Steel fabricators still mark out, tack and weld stiffeners and gussets on H-section beams by hand, and turn each beam with the crane.
We want to offer them a beam assembly welding cell that does this work without a man at the beam.

1. Work: H-sections 200 to 1300 mm deep, with flanges 200 to 400 mm wide and 10 to 40 mm thick. Beams are 4 to 15 m long and weigh up to 10 t.
2. The cell fetches plates of up to 150 kg, from small gussets to long stiffeners, off a table beside it. It holds them in place, tacks them and welds them.
3. Rolled beams are a few millimetres off their drawing. The weld must follow the real joint.
4. Each of the beam's four sides must come to the top for welding without the crane. A quarter turn may take 20 s.
5. An overhead crane brings the beam in from the front. Nobody has room to thread it in lengthwise.
6. The first version may take 8 m along the beam, 6 m across and 6 m in height, without fence, cabinets and plate table. It must be possible to lengthen it later to reach the ends of long beams.
7. It stands on an existing flat slab, without a pit, and weighs no more than 20 t.
8. A stop or a power cut must not drop a beam, a plate or any part of the machine.
9. Customers supply 400 V three-phase at 100 kVA, air at 6 bar and shielding gas. They use 250 kg drums of 1.2 mm wire, 510 mm across and 770 mm high, and weld with up to 500 A.
10. This is a premium machine: output and reliability come before price.
11. We expect to build 12 a year. We are a machine builder with cutting, bending, welding, machining, grinding and painting, and we have regular suppliers of castings, forgings, gears, mouldings, electronics and drive components.

# The design

**Turning ten tonnes without a pit**

Two supports share the beam, so each carries 49 kN. Chucks at the beam's ends would stand up to 15 m apart, and I have 8 m. A closed ring would need the beam threaded in lengthwise. So I take two rings that are open at the top. That rules out a bought slewing bearing, which cannot have a gap.

The largest section, 1300 × 400, has a half-diagonal of √(650² + 200²) = 680 mm. The ring's inner radius is 760. At its mouth the gap is about 1507 wide.

In front of each ring a table rises to bring the beam onto the ring's axis. It starts at 750 mm. A section 200 high needs it at 1400, which gives the stroke of 650. With the table down, the corners of its back plate sweep a radius of about 1495, so an axis 1500 above the floor just avoids a pit.

The ring is a stack: face plate, track, drum, segment gear and rail, held by 25 M12 screws and kept true by two dowels. The drum's ground thickness sets the rollers' end play. The face plate and drum are cut from S355, and the track, gear and rail from 42CrMo4. The rail runs between 32 radial rollers. The table's top lies 430 mm in front of the rail, so the beam tilts the ring with 49 × 0.43 = 21 kN·m. Eighteen axial rollers between track and gear take that.

Two pinions stand half a turn apart, so one stays in mesh while the gap passes the other. One servo drives both through worm boxes: 9.8 N·m × 4 × 50 × 300/22 at 55 per cent gives 14.7 kN·m. I estimate the need at 13, with the beam 50 mm off centre. A single pinion then carries 14.7 × 22/300 = 1.08 kN·m, and its box is rated at 1.25. At 6.5°/s a quarter turn takes 14 s.

The jaws must hold an upright beam while it goes over on its side. Each is undercut at 30° and 76 mm deep, so that it wedges the flange down on the table as it closes. A flange 200 wide and 10 thick enters 72.5 mm on each side, which leaves the jaw faces 55 apart; they close to 50. They open to 1320. A right- and left-hand trapezoidal screw moves both and locks itself.

Under load a ring turns 90° either way. A loading lift behind it then takes the beam while the ring turns back for a new grip. Table and lift each climb two ball screw jacks. The drive gives 9.8 × 4 × 6 N·m on a 10 mm lead, about 80 kN at 55 per cent, against the beam's 49.

Each rotator runs along the beam on two profile rails 2100 apart. Its base reaches forward under the table, so the beam's weight comes down over the front blocks and not ahead of them.

**Getting a torch over the beam**

An arm on the floor must stand outside the 1495 mm sweep. A 12 kg welding arm reaches 1440 to its fifth axis, so from there its wrist cannot get over the far half of the beam. A portal would carry it overhead, but its front legs would stand where the crane brings the beam in. I therefore put a column behind the beam, with a boom of 1500 mm stroke and a ram of 1200, and hang the arm upside down.

The boom is a 300 × 350 × 10 box section. Ram and arm weigh about 500 kg and hang 2.0 m beyond the front guide block at full stroke; the tube bends about 0.4 mm under them. They also pull forward with 4.9 kN × 2.9 m = 14 kN·m about the column's front rail. Rails 1700 apart, with blocks that hold both up and down, take this without relying on the column's weight. The ram's drive gives 6.8 kN against the 4.9 that hang on it.

The arm's wrist is hollow, with a 36 mm bore, so the torch cable runs inside and does not catch on stiffeners. A laser sensor on the torch finds the joint. Wire drum and power source ride on the column's carriage.

**Bringing the plates**

A second bed for the plate handler would take another 2 m or so across and break the 6 m limit. The picking arm therefore shares the column's rails and rack. It stands 2560 behind the beam's axis and reaches 2912 to its fifth axis.

The magnet's face lies 751 mm from that axis. A 150 kg plate alone makes 150 × 9.81 × 0.751 = 1.1 kN·m. With changer and gripper I reckon on 1.5, against a drive of 1.76 and a wrist gearbox of 1.7. At full reach the second axis needs about 13.2 kN·m. A spring balancer gives 7.5 of it, and the motor 48 × 180 × 0.8 = 6.9. Three grippers on a tool changer cover the plate sizes. Their electro-permanent magnets hold without power.

Buying both arms complete would save patterns. I build them from castings and bought reducers, so that all 26 axes share one control and the mountings suit this machine. I have not costed the difference.

**Making and fitting it**

At 12 a year most of the structure is cut plate and sawn box section, welded. The rails of tracks, bed, boom and ram sit on faces that are ground flat. Apart from the picker's welded forearm and bought wrist and the welder's wrist, the arms' links are sand castings with draft and machined seats: ductile iron for the picker and for the welder's base and turret, A356 for the welder's lower arm, elbow and forearm, which the inner axes have to swing. Gears are hobbed; covers are sheet.

Guides, racks, servos, reducers, jacks, rollers and welding equipment are bought. Each motor has one hybrid cable. Energy chains follow the long slides, and the ring's chain bends both ways. The welding return leaves by a cable on each jaw, so the current has no need to pass a guide or roller.

Each track and the bed, with its rack, is levelled and anchored before its rails go on. The rotators follow, then column, boom, ram and welding arm, and last the picker. Hatches and hand holes reach the hidden plugs, and eight manifolds grease the track and bed blocks.

**Check against the brief**

The model below still lacks the changes asked for here. All of them must be in it before release.

1. Sections and 10 t: not yet shown for turning a beam 1300 × 400, which pulls the upper hook with 49 × 0.65/0.4 = 80 kN. On flanges 200 wide that pull doubles, so the weight limit for deep, narrow beams is to be tested. Jaws and guides must be reworked for 160 kN; until then the control has to refuse every beam that pulls with more than 80, which on flanges 200 wide means deep ones over 5 t. Even 80 puts 150 MPa on the finger's root, under half of S355's yield, and up to 92 kN across a guide block; fatigue at the root's notch and the block's rating have to be checked before release. Upright sections under about 300 deep are missed: their upper flange stops the 270 mm high fingers before they hook the lower one. They need exchangeable fingers under 200 − 40 = 160 high, whose hold is to be tested. The outer stops put the jaws 4.0 m apart, and the rotators close up for a 4 m beam.
2. Plates of 150 kg: not yet shown on drive torque, even with the wide gripper. By estimate the picker's second axis has 14.4 kN·m against 13.2 and its third 6.9 against 6.5, so both loads must be worked out from the final masses. The long gripper weighs about 74 kg with its changer, which leaves 141 kg of the arm's rated 215, so the heaviest long stiffeners miss the target. Fitting accuracy is to be tested, and so is the magnets' grip on an upright plate, which hangs on friction alone: 1.5 kN against a pull of 9 to 12. At a friction of 0.15, 9 kN hold only 1.35, so the grippers need a spring-closed clamp on the plate's edge. With clamp and changer each may weigh 215 − 150 = 65 kg, which calls for lighter cheeks and magnets.
3. Following the joint: to be tested.
4. Four sides up: missed for sections over 880 deep. The lift's bar is 880 wide, so a deeper beam on its side has nothing under its flanges and cannot be set down. It shows three sides; the fourth needs the crane. The bar must be 1320 wide, like the open jaws, and the hoops beside it must make way. The quarter turn is met at 14 s plus ramps.
5. Crane loading: to be tested for 1300 sections, which have only about 0.1 m between the rotators and the raised arm's shoulder.
6. Space: met, at 6.9 × 5.3 × 5.45 m. The column travels only 1.6 m and stops 0.54 m to the left of the cell's middle, so most of a beam's right half and the ends of long beams stay out of the torch's reach until tracks, bed, racks and chains are lengthened. Only short beams can be carried toward the torch by the rotators. The layout allows lengthening, though the ends have no prepared joints. Bed and tracks need bolted flanges there. The brief puts off only the ends, so the right half is missed: may the crane turn beams end for end until then?
7. Slab and mass: met, with no pit and an estimated 17 t. The lowered table's corners would pass only 5 mm above the floor, so the control has to raise the table before an empty ring turns.
8. Power cut: missed for heavy upright plates and upright sections that the fingers cannot hook, and not yet shown for the rest. Every servo has a brake, the jacks have safety nuts, and clamps and magnets hold by themselves. The brakes' holding torques are still to be set against their loads, such as 6500/180 = 36 N·m at the picker's third motor. The stop circuit is to be tested, as is the grip on upright plates.
9. Supplies: missed at the terminal box. The supply rails add up to about 95 kVA, but its 125 A carry only √3 × 400 × 125 = 87 kVA, so it needs terminals for 145 A. As 95 is an estimate close to the 100 allowed, the control must also cap what the axes draw together. The drum's tray fits, with 516 mm between its lugs for 510.
10. Price: not costed. Output and reliability have no figures yet: the time per beam and the life of guides, rollers and jacks must be calculated.
11. Twelve a year: the processes suit it.

Three margins are thin. The empty ring, upside down, loads its rollers with an estimated 55 kN against 60 static. It has no work beyond 90°, so the control must stop it there even when empty. The picker's main reducers are rated at 4900 N·m mean for full life, while their motors can give 6900, and at full reach the third axis needs an estimated 6500 of that. The welder's are rated at 412 against 490. Duty cycles have to keep the mean below those ratings.

design.py (build123d, millimetres) builds the pieces and their assembly, and ends with product, the parts list, where each made piece names the folder of its shop programs. Part 1 of 6:

FILE: design.py
"""Beam assembly welding cell: two open rotators, a travelling column with an inverted welding arm, and a picking arm on the same bed.

X runs along the beam, Y across it, Z up. Each piece is drawn about the datum of the unit that it belongs to.
"""

import functools
import math
from bisect import bisect
from collections import defaultdict
from dataclasses import dataclass, replace
from itertools import accumulate

from build123d import *


# ---------------------------------------------------------------- features

CUT = Mode.SUBTRACT
PX, NX, PY, NY, UP, DOWN = (1, 0, 0), (-1, 0, 0), (0, 1, 0), (0, -1, 0), (0, 0, 1), (0, 0, -1)
BOTH = (1, -1)
FIT = 0.05  # running play
PRESS = 0.03  # interference of a press fit
SKIM = 0.5  # what grinding takes off a bar or plate


class Via(tuple):
    """In a list of corners: a point that an arc passes through."""


def polar(radius, angle, centre=(0, 0)):
    return (centre[0] + radius * math.cos(math.radians(angle)), centre[1] + radius * math.sin(math.radians(angle)))


def circle_of(diameter, count, start=0, centre=(0, 0)):
    return [polar(diameter / 2, start + k * 360 / count, centre) for k in range(count)]


def grid(us, vs):
    return [(u, v) for u in us for v in vs]


def spaced(first, last, count):
    return [first + (last - first) * k / (count - 1) for k in range(count)]


def mirrored(corners):
    """The right half of an outline, closed by its left half."""
    return [*corners, *(type(c)((-c[0], *c[1:])) for c in corners[::-1] if abs(c[0]) > 1e-9)]


def rounded(corners, closed=True):
    """Corners (u, v, radius) become a tangent point, a Via and a tangent point."""
    out = []
    for k, c in enumerate(corners):
        if len(c) < 3 or not closed and k in (0, len(corners) - 1):
            out.append(c if len(c) < 3 else c[:2])
            continue
        here = Vector(*c[:2])
        a, b = ((Vector(*corners[(k + s) % len(corners)][:2]) - here).normalized() for s in (-1, 1))
        half = math.acos(a.dot(b)) / 2
        reach, crown = c[2] / math.tan(half), here + (a + b).normalized() * (c[2] / math.sin(half) - c[2])
        out += [tuple(here + a * reach)[:2], Via(tuple(crown)[:2]), tuple(here + b * reach)[:2]]
    return out


def outline(*corners):
    """A sketch of lines and arcs."""
    points, edges = rounded(corners), []
    for k, a in enumerate(points):
        b = points[(k + 1) % len(points)]
        if isinstance(b, Via):
            edges.append(Edge.make_three_point_arc(tuple(a), tuple(b), tuple(points[(k + 2) % len(points)])))
        elif not isinstance(a, Via) and math.dist(a, b) > 1e-6:
            edges.append(Edge.make_line(a, b))
    with BuildSketch() as sketch:
        make_face(edges)
    return sketch.sketch


def rect(u0, u1, v0, v1, radius=0):
    (u0, u1), (v0, v1) = sorted((u0, u1)), sorted((v0, v1))
    return outline(*[(u, v, radius) if radius else (u, v) for u, v in ((u0, v0), (u1, v0), (u1, v1), (u0, v1))])


def square(side, radius=0):
    return rect(-side / 2, side / 2, -side / 2, side / 2, radius)


def discs(diameter, *centres):
    with BuildSketch() as sketch:
        with Locations(*(centres or [(0, 0)])):
            Circle(diameter / 2)
    return sketch.sketch


def folded(thickness, *corners):
    """The section of a bent sheet. The corners (u, v, inner radius) run along one face; the metal lies to their left."""
    spots = [Vector(*c[:2]) for c in corners]
    ways = [(b - a).normalized() for a, b in zip(spots, spots[1:])]
    near, far = [], []
    for k, c in enumerate(corners):
        a, b = ways[max(k - 1, 0)], ways[min(k, len(ways) - 1)]
        other = spots[k] + Vector(-a.Y - b.Y, a.X + b.X) * (thickness / (1 + a.dot(b)))
        left = a.cross(b).Z > 0
        near.append((*c[:2], c[2] + thickness * left) if len(c) > 2 else c)
        far.append((other.X, other.Y, c[2] + thickness * (not left)) if len(c) > 2 else (other.X, other.Y))
    return outline(*near, *far[::-1])


def point(axis, level, u=0, v=0):
    """Across X a place is (y, z), across Y (x, z), across Z (x, y)."""
    return {"X": (level, u, v), "Y": (u, level, v), "Z": (u, v, level)}[axis]


def slab(axis, start, end, sketch, mode=Mode.ADD):
    """Extrudes a sketch along an axis, between two levels."""
    plane = {"X": Plane.YZ.offset(start), "Y": Plane.XZ.offset(-start), "Z": Plane.XY.offset(start)}[axis]
    extrude(plane * sketch, amount=abs(end - start), dir=point(axis, math.copysign(1, end - start)), mode=mode)


def block(x0, x1, y0, y1, z0, z1, radius=0, mode=Mode.ADD):
    slab("Z", z0, z1, rect(x0, x1, y0, y1, radius), mode)


def rod(axis, start, end, diameter, *centres):
    slab(axis, start, end, discs(diameter, *centres))


def bore(axis, start, end, diameter, *centres):
    slab(axis, start, end, discs(diameter, *centres), CUT)


def turned(*corners, at=Location(), mode=Mode.ADD):
    """Revolves corners (radius, z) about the Z axis of a place."""
    revolve(at * (Plane.XZ * outline(*corners)), Axis(at.position, Plane(at).z_dir), mode=mode)


def facing(origin, way, across=None):
    """A place whose Z points along a way."""
    return Location(Plane(origin, across or (PY if abs(way[0]) > 0.9 else PX), way))


# ---------------------------------------------------------------- screws

# ISO 4762 and ISO 273: head diameter, key, pitch, clearance hole
THREADS = {3: (5.5, 2.5, 0.5, 3.4), 4: (7, 3, 0.7, 4.5), 5: (8.5, 4, 0.8, 5.5), 6: (10, 5, 1, 6.6), 8: (13, 6, 1.25, 9),
           10: (16, 8, 1.5, 11), 12: (18, 10, 1.75, 13.5), 16: (24, 14, 2, 17.5), 20: (30, 17, 2.5, 22), 24: (36, 19, 1.5, 26)}  # M24 is the rollers' fine thread


@dataclass(frozen=True)
class Bolts:
    """A set of cap screws, class 12.9, set with thread locker: each place lies under a head, and grip is what they pass through before the thread."""
    size: int
    length: float
    grip: float
    places: tuple

    def at(self, *frames):
        return replace(self, places=tuple(frame * place for frame in frames for place in self.places))

    def only(self, test):
        return replace(self, places=tuple(place for place in self.places if test(place.position)))


def bolts(size, length, grip, way, level, centres):
    """Screws whose heads look along a way and bear at a level."""
    axis = "XYZ"[[abs(w) for w in way].index(1)]
    return Bolts(size, length, grip, tuple(facing(point(axis, level, *c), way) for c in centres))


def along(screws, diameter, top, bottom):
    with Locations(*[place * Pos(0, 0, bottom) for place in screws.places]):
        Cylinder(diameter / 2, top - bottom, align=(Align.CENTER, Align.CENTER, Align.MIN), mode=CUT)


def clearance(*sets, sunk=0):
    """Clearance holes, with counterbores as deep as sunk."""
    for screws in sets:
        along(screws, THREADS[screws.size][3], 0, -screws.grip)
        if sunk:
            along(screws, THREADS[screws.size][0] + 2, sunk, 0)


def tapped(*sets, through=0):
    """Tapped holes: through a wall that thick, or blind, with the tap's run-out, the core hole and the drill's point."""
    for screws in sets:
        pitch = THREADS[screws.size][2]
        along(screws, screws.size, -screws.grip, -screws.grip - through if through else -screws.length - 2 * pitch)
        if not through:
            core, floor = round(screws.size - pitch + 0.01, 1), -screws.length - 4 * pitch
            along(screws, core, -screws.grip, floor)
            with Locations(*[place * Pos(0, 0, floor) * Rot(180, 0, 0) for place in screws.places]):
                Cone(core / 2, 0, core / 2 * math.tan(math.radians(31)), align=(Align.CENTER, Align.CENTER, Align.MIN), mode=CUT)


def threads(*sets):
    """The tapped holes of a bought unit."""
    return [{"male": False, "d": s.size, "pitch": THREADS[s.size][2], "from": list((p * Pos(0, 0, -s.grip)).position),
             "to": list((p * Pos(0, 0, -s.length - 2 * THREADS[s.size][2])).position)} for s in sets for p in s.places]


def thread(male, diameter, pitch, start, end):
    return {"male": male, "d": diameter, "pitch": pitch, "from": list(start), "to": list(end)}


def hexagon(flats):
    return outline(*circle_of(flats / math.cos(math.pi / 6), 6, 30))


# DIN 6885 keys by shaft diameter: width, height above the shaft
KEYS = {19: (6, 2.5), 24: (8, 3), 32: (10, 3), 35: (10, 3), 45: (14, 3.5)}
SLIP = -0.03  # a hub that is pushed on and held by an end screw


def keyed(shaft, start, end, fit=PRESS):
    """A shaft end along Z with its key."""
    width, height = KEYS[shaft]
    rod("Z", start, end, shaft + fit)
    block(0, shaft / 2 + height, -width / 2, width / 2, start, end)


def keyway(shaft, start, end):
    width, height = KEYS[shaft]
    bore("Z", start, end, shaft)
    block(0, shaft / 2 + height + 0.3, -width / 2, width / 2, start, end, mode=CUT)


def teeth(module, count, first=0, last=None):
    """Involute teeth at 20 degrees as corners, tooth 0 on the +u axis, with a twentieth of a module of backlash."""
    pitch, pressure = module * count / 2, math.radians(20)
    base, root, tip = pitch * math.cos(pressure), pitch - 1.25 * module, pitch + module
    involute = lambda r: math.tan(a := math.acos(min(base / r, 1))) - a
    half = lambda r: math.degrees((math.pi / 2 - 0.05) / count + involute(pitch) - involute(r))
    low, corners = max(base, root), []
    for k in range(first, count if last is None else last + 1):
        at = lambda r, side: polar(r, k * 360 / count + side * half(r))
        in_gap = lambda r, width, side: polar(r, (k + side / 2) * 360 / count - side * math.degrees(width * module / r))
        foot = lambda side: [in_gap(root, 0.22, side), Via(in_gap(root + 0.15 * module, 0.455, side))] if base > root + 0.3 * module else []  # the hob's fillet
        flank = lambda side: [*foot(side), at(low, side), Via(at((low + tip) / 2, side)), at(tip, side)]
        corners += flank(-1) + flank(1)[::-1]
    return corners


# ---------------------------------------------------------------- the list of pieces, and their places

STEEL, SHEET, MILD, C45, ALLOY = "structural steel S355", "steel DC01", "mild steel S235", "steel C45", "alloy steel 42CrMo4"
IRON, ALUMINIUM, CASE_STEEL = "ductile iron", "aluminium A356", "case-hardening steel 16MnCr5"
BLACK, BLUE, NAVY, ORANGE, BRIGHT = "#262828 paint", "#0187d0 paint", "#1c3f9a paint", "#e07a28 paint", "steel"

PIECES, SOCKETS, PLACES, BODIES = {}, {}, defaultdict(list), defaultdict(list, floor=[])
JOINS, JOINTS, COUPLES, DRIVES, STOPS, LOOPS, TOOLS, CABLES, MOUNTED = ([] for _ in range(9))


def listed(**entry):
    def enter(make):
        title = make.__name__.removeprefix("make_").replace("_", " ").capitalize()
        PIECES[title] = entry if "bought" in entry else {"folder": make.__name__.removeprefix("make_"), **entry}
        make = functools.cache(make)
        make.title = title
        return make
    return enter


def made(material, finish, **words):
    return listed(material=material, finish=finish, **words)


def bought(name, finish, kilograms, **words):
    return listed(bought=name, finish=finish, grams=round(1000 * kilograms), **words)


DOWEL_FIT = 0.01  # m6 in a reamed hole


def dowel(diameter, length):
    r = (diameter + DOWEL_FIT) / 2
    turned((0, 0), (r - 0.5, 0), (r, 2), (r, length - 2), (r - 0.5, length), (0, length))


SHORT_DOWEL, LONG_DOWEL = (10, 40), (16, 180)


@listed(bought="ISO2338 10x40")
def make_short_dowel():
    with BuildPart() as part:
        dowel(*SHORT_DOWEL)
    return part.part


@listed(bought="ISO2338 16x180")
def make_long_dowel():
    with BuildPart() as part:
        dowel(*LONG_DOWEL)
    return part.part


def make_screw(size, length):
    head, key = THREADS[size][:2]
    with BuildPart() as screw:
        rod("Z", -length, 0, size)
        rod("Z", 0, size, head)
        slab("Z", size / 2, size, hexagon(key), CUT)
    return screw.part


def spot(frame, place=(0, 0, 0)):
    return tuple(round(v, 4) for v in (frame * Pos(*place)).position)


def heading(frame, way):
    return tuple(round(v, 7) + 0.0 for v in (frame * Pos(*way)).position - frame.position)


class Group:
    """What is built aside in one go. Places and ways are given in its frame; body is what its pieces move with."""

    def __init__(self, name, body, frame=Location()):
        self.name, self.body, self.frame, self.steps = name, body, frame, []

    def enter(self, title, place, body):
        PLACES[title].append(self.frame * place)
        BODIES[body or self.body].append(name := f"{title}-{len(PLACES[title])}")
        return name

    def step(self, names, way, travel):
        """way is where they come from, or a list of moves from their place outward."""
        self.steps.append({"put": names, "path": [heading(self.frame, move) for move in way]} if isinstance(way, list) else {"put": names, "from": heading(self.frame, way), "travel": travel})

    def put(self, make, *places, way=UP, travel=300, body=None, **joins):
        """Copies that come in one step; weld=, press= and so on name what each is joined to."""
        names = [self.enter(make.title, place, body) for place in places or [Location()]]
        self.step(names, way, travel)
        JOINS.extend([name, other, kind] for kind, others in joins.items() for name in names for other in ([others] if isinstance(others, str) else others))
        return names if len(names) > 1 else names[0]

    def unit(self, place, way, travel, *parts):
        """The parts (make, body) of one bought unit."""
        names = [self.enter(make.title, place, body) for make, body in parts]
        self.step(names, way, travel)
        return names

    def screw(self, *sets, body=None, out=None, then=None, fan=None):
        """Screws under an overhang come in from the side: all by the move then, or each from as far as fan, toward the middle of its set."""
        for screws in sets:
            title = f"Screw M{screws.size}x{screws.length:g}"
            PIECES[title] = {"bought": f"ISO4762 M{screws.size}x{screws.length:g}", "finish": "blackened steel"}
            ways, lift = defaultdict(list), out or screws.length + 2
            middle = sum((place.position for place in screws.places), Vector()) / len(screws.places)
            for place in screws.places:
                side = tuple((place.position - middle).normalized() * fan) if fan else then
                ways[heading(place, UP), side].append(self.enter(title, place, body))
            for (way, side), names in ways.items():
                self.step(names, [tuple(Vector(way) * lift), side] if side else way, lift)

    def mount(self, group, way, travel=None):
        self.steps.append({"group": group.name, "steps": group.steps})
        self.step(["@" + group.name], way, travel)

    def socket(self, name, place, body=None):
        """Where a cable plugs in; the place's Z looks out of the socket."""
        SOCKETS[name] = (body or self.body, self.frame * place)

    def run(self, *points):
        """Corners of a cable's way, which move with this group."""
        return [(self.body, Vector(spot(self.frame, p))) for p in points]

    def joint(self, name, kind, on, moves, at, axis, limits=None, **words):
        JOINTS.append({"name": name, "type": kind, "on": on, "moves": moves, "at": spot(self.frame, at), "axis": heading(self.frame, axis), **({"range": list(limits)} if limits else {}), **words})

    def spins(self, body, on, at, axis, drive, ratio=None, between=(), unit=True):
        """A shaft that turns on a hinge of its own, geared to another joint."""
        self.joint(body, "hinge", on, body, at, axis)
        COUPLES.append({"follows": body, "drive": drive, "ratio": ratio, "between": list(between), **({"unit": True} if unit else {})})


def driven(joint, motor, rated, peak, speed, **words):
    DRIVES.append({"joint": joint, "by": list(motor), "rated": rated, "peak": peak, "speed": speed, "brake": True, **words})


def copies(make):
    return [place * make() for place in PLACES[make.title]]


def screws(size, length):
    screw = make_screw(size, length)
    return [place * screw for place in PLACES[f"Screw M{size}x{length}"]]


# ---------------------------------------------------------------- cast forms

DRAFT = math.tan(math.radians(1.5))


def section(x, y0, y1, z0, z1, n, mid):
    """The outline of a link across X. n: 2 is an ellipse, 6 nearly square. Both halves lean in from mid, the parting."""
    y, half, edges = (y0 + y1) / 2, (y1 - y0) / 2, []
    for high in (z1 - mid, z0 - mid):
        lean = 1.3 * DRAFT * abs(high)
        turns = [k * math.pi / 400 for k in range(401)]
        rise = [abs(math.sin(t)) ** (2 / n) if 0 < k < 400 else 0 for k, t in enumerate(turns)]
        fine = [Vector(x, y + (half - lean * r) * math.copysign(abs(math.cos(t)) ** (2 / n), math.cos(t)), mid + high * r) for t, r in zip(turns, rise)]
        run = [0, *accumulate((b - a).length for a, b in zip(fine, fine[1:]))]
        spots = [(bisect(run, s := run[-1] * k / 12) - 1, s) for k in range(1, 12)]
        points = [fine[0], *(fine[i] + (fine[i + 1] - fine[i]) * ((s - run[i]) / (run[i + 1] - run[i])) for i, s in spots), fine[-1]]
        ways = [Vector(0, -lean, way * high).normalized() * (run[-1] / 12) for way in (1, -1)]
        edges.append(Edge.make_spline(points, ways, parameters=list(range(13)), scale=False))
    return Wire(edges)


def flowing(rows, wall=0, at=Plane.XY, count=12):
    """A smooth solid along X through rows (x, y0, y1, z0, z1, n); with a wall, the room inside it."""
    rates = [[(v - u) / (b[0] - a[0]) for u, v in zip(a, b)] for a, b in zip(rows, rows[1:])]
    slopes = [rates[0], *([2 * p * q / (p + q) if p * q > 0 else 0 for p, q in zip(a, b)] for a, b in zip(rates, rates[1:])), rates[-1]]
    wires = []
    for x in spaced(rows[0][0], rows[-1][0], count):
        k = min(bisect([r[0] for r in rows], x) - 1, len(rows) - 2)
        h = rows[k + 1][0] - rows[k][0]
        t = (x - rows[k][0]) / h
        r = [(1 + 2 * t) * (1 - t) ** 2 * a + t * (1 - t) ** 2 * h * p + t * t * (3 - 2 * t) * b + t * t * (t - 1) * h * q for a, b, p, q in zip(rows[k], rows[k + 1], slopes[k], slopes[k + 1])]
        wires.append(at * section(r[0], r[1] + wall, r[2] - wall, r[3] + wall, r[4] - wall, r[5], (r[3] + r[4]) / 2 if wall else 0))
    return Solid.make_loft(wires)


def barrel(centre, radius, low, high, edge, way=PY):
    """A joint's barrel from low to high along the pull, drafted both ways from its centre, which lies on the parting."""
    turned((0, low), (radius + DRAFT * low, low, edge), (radius, 0), (radius - DRAFT * high, high, edge), (0, high), at=facing(centre, way))


def seat(place, diameter, depth, lead=1):
    """A machined bore under a place, with its lead-in."""
    r = diameter / 2
    turned((0, 0), (r + lead, 0), (r, -lead), (r, -depth), (0, -depth), at=place, mode=CUT)


@dataclass(frozen=True)
class Mould:
    """A casting as it leaves the sand, the faces that are machined, and the centres of its ears, which lie on the parting, for cable clamps and for holding it."""
    outside: Part
    room: Part
    faces: list
    ears: list
    pull: tuple = PY


EAR, EAR_HOLE = 15, 6.6


def hollowed(mould):
    add(mould.outside)
    add(mould.room, mode=CUT)
    for centre in mould.ears:
        add(Solid.make_cylinder(EAR_HOLE / 2, 2 * EAR, Plane(facing(centre, mould.pull)).offset(-EAR)), mode=CUT)


def eared(ears, pull=PY):
    for centre in ears:
        barrel(centre, EAR, -7, 7, 2, pull)


# ---------------------------------------------------------------- guides, racks and drives that are bought

@dataclass(frozen=True)
class Guide:
    """A profile rail along X on z = 0 and its block (ISO 12090 sizes)."""
    width: float
    rail_height: float
    rail_screw: tuple  # size, length, grip
    height: float
    block_width: float
    block_length: float
    block_screw: int
    pattern: tuple
    pitch: float  # of the rail's holes


GUIDE35 = Guide(34, 29, (8, 25, 17), 55, 70, 112, 8, (50, 50), 80)
GUIDE45 = Guide(45, 38, (12, 35, 21), 70, 86, 170, 10, (80, 60), 105)


def rail_section(g, play=0):
    w, h = g.width / 2 + play, g.rail_height
    return outline(*mirrored([(w, -play), (w, 0.35 * h), (w - 4, 0.45 * h), (w - 4, 0.6 * h), (w, 0.7 * h), (w, h + play)]))


def hole_row(length, pitch):
    count = int(length / pitch + 0.45)
    return [pitch * (k - (count - 1) / 2) for k in range(count)]


def rail_bolts(g, length):
    return bolts(*g.rail_screw, UP, g.rail_screw[2], grid(hole_row(length, g.pitch), [0]))


def block_bolts(g, plate):
    return bolts(g.block_screw, plate + 10, plate, UP, g.height + plate, grid(*[(-p / 2, p / 2) for p in g.pattern]))


def guide_rail(g, length, screws):
    slab("X", -length / 2, length / 2, rail_section(g))
    clearance(screws, sunk=g.rail_height)


def guide_block(g):
    block(-g.block_length / 2, g.block_length / 2, -g.block_width / 2, g.block_width / 2, 8, g.height, 3)
    slab("X", -g.block_length / 2, g.block_length / 2, rail_section(g, FIT), CUT)
    tapped(block_bolts(g, 0))


@bought("linear guide block, size 35", BRIGHT, 1.5, threads=threads(block_bolts(GUIDE35, 0)))
def make_guide_block():
    with BuildPart() as part:
        guide_block(GUIDE35)
    return part.part


@bought("linear guide block, size 45, long", BRIGHT, 3.6, threads=threads(block_bolts(GUIDE45, 0)))
def make_bed_block():
    with BuildPart() as part:
        guide_block(GUIDE45)
    return part.part


# Racks lie along X on z = 0 with their pitch line on y = 0 and their teeth toward -Y; the pinion has 25 helical teeth of module 3
RACK_SET = "helical rack set, module 3"
RACK, RACK_DEPTH, RACK_HOLES, PINION, PINION_WIDTH, PINION_SHAFT, MESH = 29, 26, 125, 79.6, 26, 32, 0.2
PINION_OFFSET = PINION / 2 + MESH
RACK_RATIO = 360 / (math.pi * PINION)  # degrees of the pinion to a mm


def rack_bolts(length):
    return bolts(8, 30, 20, UP, 20, grid(hole_row(length, RACK_HOLES), [RACK_DEPTH - 10]))


def rack(length, screws):
    block(-length / 2, length / 2, 0, RACK_DEPTH, 0, RACK)
    clearance(screws, sunk=RACK)


@bought(RACK_SET, BRIGHT, 0.9)
def make_rack_pinion():
    with BuildPart() as part:
        rod("Z", -PINION_WIDTH, 0, PINION)
        chamfer(part.edges(), 1)
        keyway(PINION_SHAFT, -PINION_WIDTH, 0)
    return part.part


@dataclass(frozen=True)
class Servo:
    """A flange motor with brake and absolute encoder: its face on z = 0, its shaft along +Z. gear is the length of a planetary head."""
    name: str
    side: float
    length: float
    pilot: float
    circle: float
    screw: int
    flange: float
    shaft: int
    reach: float
    gear: float = 0

    def bolts(self, into=16):
        return bolts(self.screw, self.flange + into, self.flange, DOWN, -self.flange, circle_of(self.circle, 4, 45))

    def socket(self):
        return facing((0, -self.side / 2, 0.1 * (self.length - self.gear) + 2 - self.length), NY)


def octagon(side, corner):
    return outline(*mirrored([(side / 2 - corner, -side / 2), (side / 2, corner - side / 2), (side / 2, side / 2 - corner), (side / 2 - corner, side / 2)]))


def servo_case(s):
    corner = s.side - (s.circle / 2 - THREADS[s.screw][0] / 2 - 2) * math.sqrt(2)
    cap = 0.2 * (s.length - s.gear)
    slab("Z", -s.flange, 0, square(s.side, 6))
    rod("Z", 0, 3, s.pilot - 2 * FIT)
    rod("Z", -s.flange - s.gear - 1, -s.flange, 0.8 * s.side)
    slab("Z", cap - s.length, -s.flange - s.gear, octagon(s.side, corner))
    turned((0, -s.length), (0.36 * s.side, -s.length, 6), (0.36 * s.side, cap - s.length), (0, cap - s.length))
    block(-16, 16, -s.side / 2, 0, 4 - s.length, cap - s.length, 4)  # power and encoder sockets
    turned((0, 3), (s.shaft / 2 + 2 + FIT, 3), (s.shaft / 2 + 2 + FIT, -20), (0.25 * s.side + FIT, -20), (0.25 * s.side + FIT, -0.6 * s.length), (0, -0.6 * s.length), mode=CUT)
    clearance(s.bolts())


def servo_rotor(s, shoulder=4, fit=PRESS):
    turned((0, shoulder), (s.shaft / 2 + 2, shoulder), (s.shaft / 2 + 2, -20 - FIT), (0.25 * s.side, -20 - FIT), (0.25 * s.side, FIT - 0.6 * s.length), (0, FIT - 0.6 * s.length))
    keyed(s.shaft, shoulder, s.reach, fit)


def end_screw(size, length, washer, level):
    """Draws a hub against its shaft's shoulder, through a washer that lies on the hub at a level."""
    return bolts(size, length, washer + 1, UP, level + washer, [(0, 0)])


def washer(hole, outside, thickness):
    rod("Z", 0, thickness, outside)
    bore("Z", 0, thickness, hole)


# 18.6 N m x 12 on the pinion: 5.3 kN at 1 m/s
TRACK_SERVO = Servo("servo motor 400 V 2.9 kW with brake, encoder and planetary head 12:1", 180, 400, 114.3, 200, 12, 19, PINION_SHAFT, 108, 120)
# 11.5 N m x 25 on the pinion: 6.8 kN at 0.5 m/s
SLIDE_SERVO = Servo("servo motor 400 V 1.8 kW with brake, encoder and planetary head 25:1", 130, 350, 110, 145, 8, 14, PINION_SHAFT, 78, 110)


@bought(TRACK_SERVO.name, BLACK, 32)
def make_track_servo():
    with BuildPart() as part:
        servo_case(TRACK_SERVO)
    return part.part


@bought(TRACK_SERVO.name, BRIGHT, 7)
def make_track_servo_shaft():
    with BuildPart() as part:
        servo_rotor(TRACK_SERVO)
    return part.part


@bought(SLIDE_SERVO.name, BLACK, 16)
def make_slide_servo():
    with BuildPart() as part:
        servo_case(SLIDE_SERVO)
    return part.part


@bought(SLIDE_SERVO.name, BRIGHT, 4)
def make_slide_servo_shaft():
    with BuildPart() as part:
        servo_rotor(SLIDE_SERVO)
    return part.part


def rack_drive(group, joint, body, servo, place, hand, rack_copy, speed, sunk=False):
    """A geared servo on its plate, and its pinion. hand is the way it turns as the joint goes up; a sunk one lies in a window, and is lowered into it."""
    case, shaft, rated = (make_track_servo, make_track_servo_shaft, 5300) if servo is TRACK_SERVO else (make_slide_servo, make_slide_servo_shaft, 6800)
    way = lambda travel, rise: [heading(place, (0, 0, travel)), (0, 0, rise)] if sunk else heading(place, (0, 0, math.copysign(1, travel)))
    motor = group.unit(place, way(-servo.reach - 5, 400), servo.reach + 20, (case, body), (shaft, joint + " pinion"))
    group.screw(servo.bolts().at(place), body=body, fan=150 * sunk)
    pinion = group.put(make_rack_pinion, place * Pos(0, 0, servo.reach), way=way(PINION_WIDTH + 4, -200), travel=60, body=joint + " pinion", press=motor[1])
    group.spins(joint + " pinion", body, spot(place), heading(place, UP), joint, hand * RACK_RATIO, (pinion, rack_copy))
    group.socket(joint, place * servo.socket(), body)
    driven(joint, motor, rated, 2.5 * rated, speed)


# Hollow-shaft hypoid servos and screw jacks stand on z = 0, with their hexagon bore along Y
HEX, CLAMP_HEX, HEX_PLAY, AXIS_HEIGHT, HUB = 24, 30, 0.1, 50, 44


def hypoid_bolts(width):
    return bolts(10, 25, 12, UP, 12, grid((-25, 65), (-width / 2 - 12, width / 2 + 12)))


CLAMP_FOOT_BOLTS = bolts(10, 25, 15, DOWN, -15, grid((-25, 65), (-37, 37)))


def hypoid_case(width, side, length):
    block(-38, 80, -width / 2 - 24, width / 2 + 24, 0, 12, 4)
    slab("Y", -width / 2, width / 2, rect(-38, 80, 2, side + 2, 10))
    slab("X", 80, 80 + length - 40, Pos(0, side / 2 + 2) * octagon(side, 0.15 * side))
    rod("X", 80, 80 + length, 0.7 * side, (0, side / 2 + 2))
    bore("Y", -width / 2, width / 2, HUB + 2 * FIT, (0, AXIS_HEIGHT))
    bore("Y", -15, 15, 64 + 2 * FIT, (0, AXIS_HEIGHT))


def hypoid_socket(side, length):
    return facing((60 + length, 0.35 * side, side / 2 + 2), PY)


def hypoid_hub(width, flats):
    rod("Y", -width / 2 - 2, width / 2 + 2, HUB, (0, AXIS_HEIGHT))
    rod("Y", FIT - 15, 15 - FIT, 64, (0, AXIS_HEIGHT))
    slab("Y", -width, width, Pos(0, AXIS_HEIGHT) * hexagon(flats + HEX_PLAY), CUT)


HYPOID, HYPOID_WIDTH = "servo motor 400 V 3 kW with brake, encoder and hollow-shaft hypoid head 4:1", 90
HYPOID_SIZE, CLAMP_HYPOID_SIZE = (116, 250), (90, 200)
CLAMP_HYPOID, CLAMP_HYPOID_WIDTH = "servo motor 400 V 1.5 kW with brake, encoder and hollow-shaft hypoid head 12:1", 50


@bought(HYPOID, BLACK, 19)
def make_hypoid_servo():
    with BuildPart() as part:
        hypoid_case(HYPOID_WIDTH, *HYPOID_SIZE)
        clearance(hypoid_bolts(HYPOID_WIDTH))
    return part.part


@bought(HYPOID, BRIGHT, 1.2)
def make_hypoid_hub():
    with BuildPart() as part:
        hypoid_hub(HYPOID_WIDTH, HEX)
    return part.part


@bought(CLAMP_HYPOID, BLACK, 9, threads=threads(CLAMP_FOOT_BOLTS))
def make_clamp_servo():
    with BuildPart() as part:
        hypoid_case(CLAMP_HYPOID_WIDTH, *CLAMP_HYPOID_SIZE)
        tapped(CLAMP_FOOT_BOLTS, through=12)
    return part.part


@bought(CLAMP_HYPOID, BRIGHT, 0.8)
def make_clamp_servo_hub():
    with BuildPart() as part:
        hypoid_hub(CLAMP_HYPOID_WIDTH, CLAMP_HEX)
    return part.part


JACK = "ball screw jack 50 kN, 6:1, screw 50 x 10, with safety nut and two stop collars"
JACK_CENTRES, JACK_HALF, JACK_BOSS, JACK_SCREW, SOCKET = 63, 62, 65, 50, 35
COLLAR, OVERTRAVEL = (64, 15), 2
JACK_AXIS = AXIS_HEIGHT + JACK_CENTRES
JACK_RATIO = 6 * 360 / 10  # degrees of the worm to a mm
JACK_BOLTS = bolts(12, 35, 18, UP, 18, grid((-52, 52), (-48, 48)))


def hanger_bolts(plate):
    return bolts(10, plate + 15, plate, UP, plate, circle_of(72, 4, 45))


def socketed(axis, half, diameter, centre, turn=0):
    """A shaft with a hexagon socket in each end."""
    rod(axis, -half, half, diameter, centre)
    for s in BOTH:
        slab(axis, s * half, s * (half - SOCKET), Pos(*centre) * Rot(0, 0, turn) * hexagon(HEX + HEX_PLAY), CUT)


@bought(JACK, BLACK, 11)
def make_jack_case():
    with BuildPart() as part:
        block(-65, 65, -JACK_HALF, JACK_HALF, 0, 18, 6)
        block(-36, 36, -JACK_HALF, JACK_HALF, 18, AXIS_HEIGHT + 34)
        rod("X", -36, 36, 2 * JACK_HALF - 4, (0, JACK_AXIS))
        rod("X", -JACK_BOSS, JACK_BOSS, 74, (0, JACK_AXIS))
        bore("X", -JACK_BOSS, JACK_BOSS, JACK_SCREW + 2 * FIT, (0, JACK_AXIS))
        bore("Y", -JACK_HALF, JACK_HALF, HUB + 2 * FIT, (0, AXIS_HEIGHT))
        bore("Y", -15, 15, 56 + 2 * FIT, (0, AXIS_HEIGHT))
        clearance(JACK_BOLTS)
    return part.part


@bought(JACK, BRIGHT, 1.2)
def make_jack_worm():
    with BuildPart() as part:
        socketed("Y", JACK_HALF + 2, HUB, (0, AXIS_HEIGHT))
        rod("Y", FIT - 15, 15 - FIT, 56, (0, AXIS_HEIGHT))
    return part.part


def jack_screw(drop, stroke):
    """Hangs from z = 0. Its jack stands as far down as drop, and meets a collar just past each end of its stroke"""
    low, high = -drop - JACK_BOSS - OVERTRAVEL, stroke - drop + JACK_BOSS + OVERTRAVEL
    rod("Z", -24, 0, 92)
    rod("Z", low, -24, JACK_SCREW)
    rod("Z", low - COLLAR[1], low, COLLAR[0])
    rod("Z", high, high + COLLAR[1], COLLAR[0])
    tapped(hanger_bolts(0), through=24)


BUFFER, BUFFER_STUD = 30, 12


@bought("rubber buffer 50 x 30 with M12 stud", "black rubber", 0.12, threads=[thread(True, 12, 1.75, (0, 0, 0), (0, 0, -BUFFER_STUD))])
def make_buffer():
    with BuildPart() as part:
        turned((0, -BUFFER_STUD), (6, -BUFFER_STUD), (6, 0), (25, 0), (25, BUFFER, 4), (0, BUFFER))
    return part.part


ABSORBER, ABSORBER_FLANGE, ABSORBER_REACH, ABSORBER_DROP = (64, 125), (130, 16), 60, 13  # it lies in a notch of a deck's edge, with its axis under its screws
ABSORBER_BOLTS = bolts(12, 35, ABSORBER_FLANGE[1], UP, 0, grid((-50, 50), [0]))


@bought("hydraulic shock absorber 64, stroke 50, 1870 N m a stroke, with flange", "blackened steel", 3.6)
def make_shock_absorber():
    """The picking carriage brings 1400 N m at full speed, and 1870 if it and the column run at each other"""
    with BuildPart() as part:
        r, half, axis = ABSORBER[0] / 2, ABSORBER_FLANGE[0] / 2, (0, -ABSORBER_DROP)
        block(-half, half, -r - ABSORBER_DROP, r - ABSORBER_DROP, -ABSORBER_FLANGE[1], 0, 6)
        rod("Z", -ABSORBER_FLANGE[1] - ABSORBER[1], -ABSORBER_FLANGE[1], ABSORBER[0] - 1, axis)
        rod("Z", 0, ABSORBER_REACH - 10, 20, axis)
        rod("Z", ABSORBER_REACH - 10, ABSORBER_REACH, 50, axis)
        clearance(ABSORBER_BOLTS)
    return part.part


def absorber_notch(place):
    half, back = ABSORBER_FLANGE[0] / 2 + 3, -ABSORBER_FLANGE[1]
    notch = outline(*mirrored([(half, 0), (half, back), (ABSORBER[0] / 2 + 3, back), (ABSORBER[0] / 2 + 3, back - ABSORBER[1] - 10, 15)]))
    extrude(place * (Plane.XZ * notch), amount=50, both=True, mode=CUT)
    tapped(ABSORBER_BOLTS.at(place))


def fit_absorber(group, place):
    absorber = group.put(make_shock_absorber, place, way=heading(place, UP), travel=160)
    group.screw(ABSORBER_BOLTS.at(place))
    return absorber


SOCKET_NUT = 7


@bought("panel socket M20, IP67, 24 V, for a pendant or hand lamp", BRIGHT, 0.12, threads=[thread(True, 20, 1.5, (0, 0, 0), (0, 0, -12))])
def make_panel_socket():
    with BuildPart() as part:
        slab("Z", 0, 8, hexagon(36))
        turned((0, -12), (10, -12), (10, 8), (16, 8), (16, 36, 1), (13, 36), (13, 20), (0, 20))
    return part.part


@bought("serrated lock nut M20 x 1.5", BRIGHT, 0.015, threads=[thread(False, 20, 1.5, (0, 0, 0), (0, 0, SOCKET_NUT))])
def make_socket_nut():
    with BuildPart() as part:
        slab("Z", 0, SOCKET_NUT, hexagon(30))
        bore("Z", 0, SOCKET_NUT, 20)
    return part.part


MANIFOLD, NIPPLE_PITCH = (110, 30, 20), 26
MANIFOLD_BOLTS = bolts(6, 30, MANIFOLD[2], UP, MANIFOLD[2], grid((-45, 45), [0]))


@bought("grease manifold with three nipples and their outlets", BRIGHT, 0.2)
def make_grease_manifold():
    with BuildPart() as part:
        length, height, depth = MANIFOLD
        block(-length / 2, length / 2, -height / 2, height / 2, 0, depth, 3)
        for x in (-NIPPLE_PITCH, 0, NIPPLE_PITCH):
            turned((0, depth), (5.5, depth), (5.5, depth + 5), (2.5, depth + 7), (3.2, depth + 11), (2, depth + 13), (0, depth + 13), at=Pos(x, 0, 0))
        clearance(MANIFOLD_BOLTS)
    return part.part


def fit_manifolds(group, places):
    for place in places:
        group.put(make_grease_manifold, place, way=heading(place, UP), travel=40)
        group.screw(MANIFOLD_BOLTS.at(place))


def grease_lines(group, place, guide, blocks, level):
    """From under a manifold, and along beside the rail to the flank of each block (x, y, z)."""
    start = place * Pos(0, 0, MANIFOLD[2] / 2)
    for k, (x, y, z) in enumerate(blocks):
        side, (u, v, w) = math.copysign(1, start.position.Y - y), start.position + Vector(NIPPLE_PITCH * (2 * k - 1), 0, -MANIFOLD[1] / 2)
        flank, lane = y + side * guide.block_width / 2, y + side * (guide.block_width / 2 + 15 + 8 * k)
        cable(GREASE_LINE, group.run((u, v, w), (u, v, level), (u, lane, level), (u + math.copysign(30, x - u), lane, z), (x, lane, z), (x, flank, z)))


def grommet(hole, passage, wall):
    """In a wall that lies under z = 0."""
    r, lip = hole / 2, hole / 2 + 1.5
    turned((passage / 2, 3), (r + 3, 3, 1), (r + 3, 0), (r, 0), (r, -wall), (lip, -wall), (r - 1, -wall - 3), (passage / 2, -wall - 3))


GROMMET_HOLE = 42


@bought("cable grommet 34 for a hole of 42, EPDM", "black rubber", 0.012, material="rubber")
def make_cable_grommet():
    with BuildPart() as part:
        grommet(GROMMET_HOLE, 34, 10)
    return part.part


@bought("cable grommet 12 for a hole of 30, EPDM", "black rubber", 0.008, material="rubber")
def make_conduit_grommet():
    with BuildPart() as part:
        grommet(30, 12, 4)
    return part.part


def chain_loop(radius, height, width, upper, lower, pitch):
    """An energy chain's U in the XZ plane, open toward -X, with its cable room and the joints of its links.

    Each strand is longer than half the travel that shortens it."""
    inner = radius - height
    band = lambda a, b: outline((-upper, a), (0, a), Via((a, 0)), (0, -a), (-lower, -a), (-lower, -b), (0, -b), Via((b, 0)), (0, b), (-upper, b))
    slab("Y", 0, width, band(radius, inner))
    slab("Y", 10, width - 10, band(radius - 8, inner + 8), CUT)
    count = round(math.pi * radius / pitch)
    with Locations(*[Rot(0, a, 0) * Pos(radius, width / 2, 0) for a in spaced(-90, 90, count + 1)]):
        Box(4, width, 3, mode=CUT)


CHAIN_PLAY, CHAIN_FOOT = 0.5, (60, 28, 40, 4)  # length, width, height, thickness
CHAIN_FOOT_BOLTS = bolts(6, 10, CHAIN_FOOT[3], UP, CHAIN_FOOT[3], grid((-18, 18), [17]))


@bought("end bracket for an energy chain", "zinc steel", 0.11)
def make_chain_foot():
    """Stands beside the chain's last link, which snaps into it"""
    with BuildPart() as part:
        length, width, height, thick = CHAIN_FOOT
        slab("X", -length / 2, length / 2, outline((0, 0), (width, 0), (width, thick), (thick, thick), (thick, height), (0, height)))
        clearance(CHAIN_FOOT_BOLTS)
    return part.part


def chain_feet(end, width):
    """Both sides of a strand that begins at a place and runs along its X."""
    return [end * Pos(CHAIN_FOOT[0] / 2, width + CHAIN_PLAY, 0), end * Pos(CHAIN_FOOT[0] / 2, -CHAIN_PLAY, 0) * Rot(0, 0, 180)]


def fit_feet(group, *feet):
    group.put(make_chain_foot, *feet, way=heading(feet[0], UP), travel=50)
    group.screw(CHAIN_FOOT_BOLTS.at(*feet))


# ---------------------------------------------------------------- rotator track

GAUGE = 1050  # half the distance between the rails
TRACK_HALF, TRACK_BEAM, TRACK_WALL, TRACK_TOP = 3140, (120, 80), 10, 120
FOOT, FOOT_PITCH, FOOT_THICK = (110, 420), 870, 12
FOOT_STATIONS = [FOOT_PITCH * (k + 0.5) for k in range(3)]
STOP_X, STOP_BOX, STOP_TOP, STOP_WALL, BUFFER_Z = 3150, (240, 150), 275, 12, 235
TRACK_RAIL_BOLTS = rail_bolts(GUIDE35, 2 * TRACK_HALF)
TRACK_RACK_LENGTH = 6250
TRACK_RACK_BOLTS = rack_bolts(TRACK_RACK_LENGTH)
TRACK_RACK_PITCH_LINE = 96
TRACK_RACK_AT = facing((0, -TRACK_BEAM[0] / 2, TRACK_RACK_PITCH_LINE), NY, NX)
TRACK_LEVELLERS = [(x, 0) for x in (*FOOT_STATIONS, TRACK_HALF - 70)]
TRACK_FLOOR = TRACK_TOP + SKIM - TRACK_BEAM[1]
SLEEVE = 40
# The rotators' energy chains lie back to back in two troughs behind the far track
TROUGH_X, TROUGH_Y, TROUGH_Z, TROUGH_SHEET = (230, 2290), (GAUGE + TRACK_BEAM[0] / 2, 1415), (40, 100), 6
TRAVEL_CHAIN_Y, TRAVEL_CHAIN_WIDTH, TRAVEL_CHAIN_RADIUS, TRAVEL_CHAIN_HEIGHT, TRAVEL_LOOP_X, TRAVEL_STRANDS = 1305, 140, 125, 50, 2110, (110, 1850)
TROUGH_FLOOR = TROUGH_Z[0] + TROUGH_SHEET
TRAVEL_CHAINS = {s: Pos(0, TRAVEL_CHAIN_Y, TROUGH_FLOOR + TRAVEL_CHAIN_RADIUS) * Rot(0, 0, 90 - 90 * s) * Pos(TRAVEL_LOOP_X, -TRAVEL_CHAIN_WIDTH / 2, 0) for s in BOTH}
TRAVEL_CHAIN_BOLTS = bolts(6, 12, 6, UP, 6 - TRAVEL_CHAIN_RADIUS, grid((12 - TRAVEL_STRANDS[1], 48 - TRAVEL_STRANDS[1]), (-12, TRAVEL_CHAIN_WIDTH + 12)))


def m20(male, z0, z1):
    return thread(male, 20, 2.5, (0, 0, z0), (0, 0, z1))


def half_of(screws, side):
    return screws.only(lambda p: side * p.X > 0)


def box_tube(axis, start, end, u0, u1, v0, v1, wall):
    slab(axis, start, end, rect(u0, u1, v0, v1, 2 * wall))
    slab(axis, start, end, rect(u0 + wall, u1 - wall, v0 + wall, v1 - wall, wall), CUT)


def track_beam(side):
    """The tube's top is ground as the rail's seat, as it is too long for the mill"""
    box_tube("X", 0, side * TRACK_HALF, -TRACK_BEAM[0] / 2, TRACK_BEAM[0] / 2, TRACK_FLOOR, TRACK_TOP + SKIM, TRACK_WALL)
    block(0, side * TRACK_HALF, -TRACK_BEAM[0] / 2, TRACK_BEAM[0] / 2, TRACK_TOP, TRACK_TOP + SKIM, mode=CUT)
    tapped(half_of(TRACK_RAIL_BOLTS.at(Pos(0, 0, TRACK_TOP)), side), half_of(TRACK_RACK_BOLTS.at(TRACK_RACK_AT), side), through=TRACK_WALL)
    bore("Z", TRACK_FLOOR, TRACK_FLOOR + TRACK_WALL, SLEEVE + 0.5, *[(side * x, y) for x, y in TRACK_LEVELLERS])


@made(STEEL, BLACK)
def make_track_beam_right():
    with BuildPart() as part:
        track_beam(1)
    return part.part


@made(STEEL, BLACK)
def make_track_beam_left():
    with BuildPart() as part:
        track_beam(-1)
    return part.part


@made(STEEL, BLACK, threads=[m20(False, TRACK_FLOOR, TRACK_FLOOR + 35)])
def make_leveller_sleeve():
    """Stands under the tube's top wall, and takes the levelling screw"""
    with BuildPart() as part:
        rod("Z", TRACK_FLOOR, TRACK_TOP + SKIM - TRACK_WALL, SLEEVE)
        tapped(bolts(20, 30, 0, DOWN, TRACK_FLOOR, [(0, 0)]))
    return part.part


def leveller(length, threaded):
    """The outline of a levelling screw that stands on its head."""
    head = length - threaded - 5
    return [(0, 0), (14, 0), (15, 1), (15, head - 1), (14, head), (10, head), (10, length - 2), (8, length), (0, length)]


TRACK_LEVELLER, BED_LEVELLER, TOMMY_HOLE = (55, 30), (130, 55), 9  # length, thread


@made(STEEL, BLACK, threads=[m20(True, TRACK_LEVELLER[0] - TRACK_LEVELLER[1], TRACK_LEVELLER[0])])
def make_track_leveller():
    with BuildPart() as part:
        turned(*leveller(*TRACK_LEVELLER))
        bore("X", -15, 15, TOMMY_HOLE, (0, 10))
    return part.part


@made(STEEL, BLACK, threads=[m20(True, BED_LEVELLER[0] - BED_LEVELLER[1], BED_LEVELLER[0])])
def make_bed_leveller():
    with BuildPart() as part:
        turned(*leveller(*BED_LEVELLER))
        bore("X", -15, 15, TOMMY_HOLE, (0, 10))
    return part.part


ANCHOR = 22  # for M20 floor anchors


@made(STEEL, BLACK)
def make_foot_plate():
    with BuildPart() as part:
        block(-FOOT[0] / 2, FOOT[0] / 2, -FOOT[1] / 2, FOOT[1] / 2, 0, FOOT_THICK, 10)
        bore("Z", 0, FOOT_THICK, ANCHOR, *grid([0], (45 - FOOT[1] / 2, FOOT[1] / 2 - 45)))
    return part.part


@made(STEEL, BLACK)
def make_stop_plate():
    with BuildPart() as part:
        block(-130, STOP_BOX[0] + 40, -160, 160, 0, FOOT_THICK, 10)
        bore("Z", 0, FOOT_THICK, ANCHOR, *grid((-80, STOP_BOX[0] - 10), (-120, 120)))
    return part.part


@made(STEEL, BLACK)
def make_stop_box():
    with BuildPart() as part:
        box_tube("Z", FOOT_THICK, STOP_TOP - 5, 0, STOP_BOX[0], -STOP_BOX[1] / 2, STOP_BOX[1] / 2, STOP_WALL)
        bore("X", 0, STOP_WALL, 12, (0, BUFFER_Z))
    return part.part


@made(STEEL, BLACK)
def make_stop_cap():
    with BuildPart() as part:
        block(3, STOP_BOX[0] - 3, 3 - STOP_BOX[1] / 2, STOP_BOX[1] / 2 - 3, STOP_TOP - 5, STOP_TOP, 2 * STOP_WALL - 3)
    return part.part


@bought("linear guide rail, size 35 x 6280", BRIGHT, 39.5)
def make_track_rail():
    with BuildPart() as part:
        guide_rail(GUIDE35, 2 * TRACK_HALF, TRACK_RAIL_BOLTS)
    return part.part


@bought(RACK_SET, "blackened steel", 35)
def make_track_rack():
    with BuildPart() as part:
        rack(TRACK_RACK_LENGTH, TRACK_RACK_BOLTS)
    return part.part


def travel_trough(side):
    (near, far), (low, high) = TROUGH_Y, TROUGH_Z
    slab("X", side * TROUGH_X[0], side * TROUGH_X[1], folded(TROUGH_SHEET, (near, high), (near, low, 9), (far, low, 9), (far, high)))
    tapped(TRAVEL_CHAIN_BOLTS.at(TRAVEL_CHAINS[side]), through=TROUGH_SHEET)


@made(STEEL, BLACK)
def make_trough_right():
    with BuildPart() as part:
        travel_trough(1)
    return part.part


@made(STEEL, BLACK)
def make_trough_left():
    with BuildPart() as part:
        travel_trough(-1)
    return part.part


@bought("energy chain 50 x 140, radius 100, with its fixed-end bracket", "#3a3c3e plastic", 5.5)
def make_travel_chain():
    with BuildPart() as part:
        chain_loop(TRAVEL_CHAIN_RADIUS, TRAVEL_CHAIN_HEIGHT, TRAVEL_CHAIN_WIDTH, *TRAVEL_STRANDS, 60)
        block(-TRAVEL_STRANDS[1], 60 - TRAVEL_STRANDS[1], -24, TRAVEL_CHAIN_WIDTH + 24, -TRAVEL_CHAIN_RADIUS, 6 - TRAVEL_CHAIN_RADIUS)
        clearance(TRAVEL_CHAIN_BOLTS)
    return part.part


def build_track(cell, tag, frame):
    """One of the rotators' two rails, levelled on its screws, which are then welded to the foot plates."""
    track = Group(tag + " track", "floor", frame * Pos(0, GAUGE, 0))
    beams = [track.put(make_track_beam_right)]
    beams.append(track.put(make_track_beam_left, way=NX, weld=beams[0]))
    for side in BOTH:
        for x, y in TRACK_LEVELLERS:
            track.put(make_leveller_sleeve, Pos(side * x, y, 0), way=DOWN, travel=100, weld=beams[side < 0])
            screw = track.put(make_track_leveller, Pos(side * x, y, FOOT_THICK), way=DOWN, travel=60)
            end = Rot(0, 0, 90 - 90 * side) * Pos(STOP_X, 0, 0)
            foot = track.put(*((make_foot_plate, Pos(side * x, 0, 0)) if x in FOOT_STATIONS else (make_stop_plate, end)), way=DOWN, weld=screw)
            MOUNTED.append(foot)
        track.put(make_stop_cap, end, weld=track.put(make_stop_box, end, weld=foot))
    buffers = [track.put(make_buffer, facing((side * STOP_X, 0, BUFFER_Z), (-side, 0, 0)), way=(-side, 0, 0), travel=20) for side in BOTH]
    rack_copy = track.put(make_track_rack, TRACK_RACK_AT, way=NY)
    track.screw(TRACK_RACK_BOLTS.at(TRACK_RACK_AT))
    if tag == "right":
        to_cell = Pos(0, -GAUGE, 0)
        for side, trough, beam in zip(BOTH, (make_trough_right, make_trough_left), beams):
            track.put(trough, to_cell, way=PY, weld=beam)
            track.put(make_travel_chain, to_cell * TRAVEL_CHAINS[side])
            track.screw(TRAVEL_CHAIN_BOLTS.at(to_cell * TRAVEL_CHAINS[side]))
    cell.mount(track, UP, 400)
    return rack_copy, buffers


# ---------------------------------------------------------------- bed of column and picking arm

BED_HALF, BED_BEAM, BED_WALL = 3335, 250, 10
BED_LINES = (1810, 2560, 3510)  # front beam, rack beam, rear beam
BED_STATIONS = (640, 1920, 3200)
PAD, PAD_THICK, PAD_TOP, BED_RAIL_HALF = 100, 20, 390, 3150
BED_TOP = PAD_TOP + SKIM - PAD_THICK
BED_FLOOR = BED_TOP - BED_BEAM
DECK_UNDER = PAD_TOP + GUIDE45.height
DECK = DECK_UNDER + 40
SLEEPER, CROSS_TUBE = (240, 1570, 3830), 120
BED_RAIL_BOLTS = rail_bolts(GUIDE45, 2 * BED_RAIL_HALF)
BED_RACK_BOLTS = rack_bolts(2 * BED_RAIL_HALF)
BED_RACK_Y = BED_LINES[1] - RACK_DEPTH + 10
BED_STOP_X, BED_ABSORBER_Y, DECK_MIDDLE = 3295, 2615, DECK - 20
BED_CHAIN_WIDTH, CHAIN_PLATE = 200, 6
CHAIN_FLOOR = BED_FLOOR + 20 + CROSS_TUBE + CHAIN_PLATE
BED_CHAIN_ENDS = {-1: Pos(-970, 2920, CHAIN_FLOOR) * Rot(0, 0, 180), 1: Pos(2100, 2200, CHAIN_FLOOR)}  # the fixed ends of the column's and the picking carriage's chains

@made(STEEL, BLACK)
def make_bed_beam():
    with BuildPart() as part:
        box_tube("X", -BED_HALF / 2, BED_HALF / 2, -BED_BEAM / 2, BED_BEAM / 2, BED_FLOOR, BED_TOP, BED_WALL)
        bore("Z", BED_FLOOR, BED_FLOOR + BED_WALL, 24.5, *[(x - BED_HALF / 2, 0) for x in BED_STATIONS])
    return part.part


@made(STEEL, BLACK, threads=[m20(False, BED_FLOOR - PAD_THICK, BED_FLOOR)])
def make_leveller_pad():
    with BuildPart() as part:
        block(-40, 40, -105, 105, BED_FLOOR - PAD_THICK, BED_FLOOR, 8)
        bore("Z", BED_FLOOR - PAD_THICK, BED_FLOOR, 20)
    return part.part


@made(STEEL, BLACK)
def make_bed_end_plate():
    with BuildPart() as part:
        slab("X", BED_HALF, BED_HALF + 15, rect(-140, 140, BED_FLOOR - 15, BED_TOP + 15, 5))
        bore("X", BED_HALF, BED_HALF + 15, 170, (0, BED_TOP - BED_BEAM / 2))
    return part.part


def cross_tube(bay):
    box_tube("Y", BED_LINES[bay] + BED_BEAM / 2, BED_LINES[bay + 1] - BED_BEAM / 2, -CROSS_TUBE / 2, CROSS_TUBE / 2, BED_FLOOR + 20, BED_FLOOR + 20 + CROSS_TUBE, 6)


@made(STEEL, BLACK)
def make_front_cross_tube():
    with BuildPart() as part:
        cross_tube(0)
    return part.part


@made(STEEL, BLACK)
def make_rear_cross_tube():
    with BuildPart() as part:
        cross_tube(1)
    return part.part


@made(STEEL, BLACK)
def make_bed_rib():
    with BuildPart() as part:
        face = BED_LINES[0] - BED_BEAM / 2
        slab("X", -6, 6, outline((face, BED_FLOOR + 22), (face, BED_TOP - 22), (face - 15, BED_TOP - 22), (face - 55, BED_FLOOR + 60), (face - 55, BED_FLOOR + 22)))
    return part.part


@made(STEEL, BLACK)
def make_sleeper():
    with BuildPart() as part:
        block(-SLEEPER[0] / 2, SLEEPER[0] / 2, *SLEEPER[1:], 0, FOOT_THICK, 10)
        bore("Z", 0, FOOT_THICK, ANCHOR, *grid((-70, 70), (SLEEPER[1] + 50, SLEEPER[2] - 50)))
    return part.part


def bed_pad(screws):
    """Ground as the seat of a rail or the rack, as the bed is too long for the mill"""
    block(0, BED_RAIL_HALF, -PAD / 2, PAD / 2, BED_TOP, PAD_TOP)
    tapped(half_of(screws, 1), through=PAD_THICK)


@made(STEEL, BLACK)
def make_rail_pad():
    with BuildPart() as part:
        bed_pad(BED_RAIL_BOLTS.at(Pos(0, 0, PAD_TOP)))
    return part.part


@made(STEEL, BLACK)
def make_rack_pad():
    with BuildPart() as part:
        bed_pad(BED_RACK_BOLTS.at(Pos(0, 10 - RACK_DEPTH, PAD_TOP)))
    return part.part


@made(STEEL, BLACK)
def make_bed_stop():
    with BuildPart() as part:
        slab("X", BED_STOP_X, BED_HALF, rect(-90, 90, BED_TOP, DECK + 10))
    return part.part


@made(STEEL, BLACK)
def make_chain_plate():
    """Lies on two cross tubes, under a chain's lower strand"""
    with BuildPart() as part:
        block(-390, 1210, -33, BED_CHAIN_WIDTH + 33, -CHAIN_PLATE, 0, 10)
        tapped(CHAIN_FOOT_BOLTS.at(*chain_feet(Location(), BED_CHAIN_WIDTH)), through=CHAIN_PLATE)
    return part.part


SUPPLY_BOX_AT = facing((-60, BED_LINES[2] + BED_BEAM / 2 + 12, BED_TOP - BED_BEAM / 2), PY)
SUPPLY_BOX_BOLTS = bolts(8, 12, 4, UP, 4, grid((-390, 390), (-60, 60)))


@made(STEEL, BLACK)
def make_supply_plate():
    with BuildPart() as part:
        block(-410, 410, -90, 90, -12, 0, 8)
        tapped(SUPPLY_BOX_BOLTS, through=12)
    return part.part


@bought("terminal box 400 V 125 A, IP65, with earth stud, insulated 500 A studs, a gland for each cable, and inlets with regulators for shielding gas and air", BLACK, 14)
def make_supply_box():
    with BuildPart() as part:
        block(-405, 405, -80, 80, 0, 4, 6)
        block(-370, 370, -90, 90, 2, 130, 12)
        clearance(SUPPLY_BOX_BOLTS)
    return part.part


@bought("linear guide rail, size 45 x 6300", BRIGHT, 65)
def make_bed_rail():
    with BuildPart() as part:
        guide_rail(GUIDE45, 2 * BED_RAIL_HALF, BED_RAIL_BOLTS)
    return part.part


@bought(RACK_SET, "blackened steel", 36)
def make_bed_rack():
    with BuildPart() as part:
        rack(2 * BED_RAIL_HALF, BED_RACK_BOLTS)
    return part.part


def build_bed(cell):
    bed = Group("bed", "floor")
    beams, stops = {}, {}
    for k, y in enumerate(BED_LINES):
        for side in BOTH:
            end, ties = Pos(0, y, 0) * Rot(0, 0, 90 - 90 * side), []
            if k:
                ties = bed.put((make_front_cross_tube, make_rear_cross_tube)[k - 1], *[Pos(side * x, 0, 0) for x in BED_STATIONS], way=PY, weld=beams[k - 1, side])
            beams[k, side] = bed.put(make_bed_beam, end * Pos(BED_HALF / 2, 0, 0), way=PY, weld=ties + ([beams[k, 1]] if side < 0 else []))
            bed.put(make_bed_end_plate, end, way=(side, 0, 0), weld=beams[k, side])
            bed.put(make_rack_pad if k == 1 else make_rail_pad, end, weld=beams[k, side])
            bed.put(make_leveller_pad, *[Pos(side * x, y, 0) for x in BED_STATIONS], way=DOWN, weld=beams[k, side])
            if k == 0:
                bed.put(make_bed_rib, *[Pos(side * x + s * 60, 0, 0) for x in BED_STATIONS for s in BOTH], way=NY, weld=beams[k, side])
            if k == 1:
                stops[side] = bed.put(make_bed_stop, end, weld=beams[k, side])
            if (k, side) in ((1, 1), (2, -1)):
                bed.put(make_chain_plate, BED_CHAIN_ENDS[side], weld=ties[1:] if side > 0 else ties[:2])
    for x in (side * x for side in BOTH for x in BED_STATIONS):
        levellers = bed.put(make_bed_leveller, *[Pos(x, y, FOOT_THICK) for y in BED_LINES], way=DOWN, travel=60)
        MOUNTED.append(bed.put(make_sleeper, Pos(x, 0, 0), way=DOWN, weld=levellers))
    fit_feet(bed, *[foot for end in BED_CHAIN_ENDS.values() for foot in chain_feet(end, BED_CHAIN_WIDTH)])
    bed.put(make_supply_plate, SUPPLY_BOX_AT, way=PY, weld=beams[2, -1])
    bed.put(make_supply_box, SUPPLY_BOX_AT, way=PY)
    bed.screw(SUPPLY_BOX_BOLTS.at(SUPPLY_BOX_AT))
    rack_copy = bed.put(make_bed_rack, Pos(0, BED_RACK_Y, PAD_TOP))
    bed.screw(BED_RACK_BOLTS.at(Pos(0, BED_RACK_Y, PAD_TOP)))
    cell.mount(bed, UP, 600)
    return rack_copy, stops


def lay_rail(group, name, body, rail, place, screws, length, block_make, blocks, way=None):
    """A rail with its blocks (body, distance along it) run on from its end. They are pushed aside to reach the screws under them."""
    guide = Group(name, body, group.frame * place)
    guide.put(rail)
    runners = {guide.put(block_make, Pos(x, 0, 0), way=PX, travel=length / 2 - x + 100, body=carrier): x for carrier, x in sorted(blocks, key=lambda b: b[1])}
    group.mount(guide, way or heading(place, UP), 150)
    reach = (GUIDE45 if block_make is make_bed_block else GUIDE35).block_length / 2 + 15
    under = lambda p, blocks, push=0: any(abs(p.X - x - push) < reach for x in blocks)
    group.screw(screws.only(lambda p: not under(p, runners.values())).at(place), body=body)
    left = dict(runners)
    while left:
        first = min(left.values())
        near = {runner: left.pop(runner) for runner, x in list(left.items()) if x - first < 4 * reach}
        hidden = screws.only(lambda p: under(p, near.values()))
        pushes = (-math.copysign(10 * k, first) for k in range(1, 100))
        push = next(push for push in pushes if not any(under(hole.position, near.values(), push) for hole in hidden.places))
        group.screw(hidden.at(place), body=body)
        group.steps[-1]["aside"] = {runner: heading(guide.frame, (push, 0, 0)) for runner in near}
    return runners


# ---------------------------------------------------------------- rotator: the right one; the left is the same, turned round
# Five servos: travel, loading lift, turn, centring table, clamp
# A beam is carried to 90 degrees either way; the loading lift takes it while the ring turns back for the next grip.
# The turn's whole range is for the empty ring, and the controller halves it under load

AXIS_Z, RING_TOP = 1500, 1600
OPENING, RING_RADIUS = 760, 1200
ROLLER, ROLLER_STUD, END_PLAY = 62, 24, 0.2
# The ring is a stack of ground plates: face, track, drum, gear and rail. The drum's thickness sets the end play of the rollers between track and gear
RING_FACE = 2165
RING_TRACK_X, DRUM_X, GEAR_X, RAIL_X, RAIL_END = list(accumulate((RING_FACE, 40 - SKIM, 8 - SKIM, ROLLER + END_PLAY, 40 - SKIM, 30)))[1:]
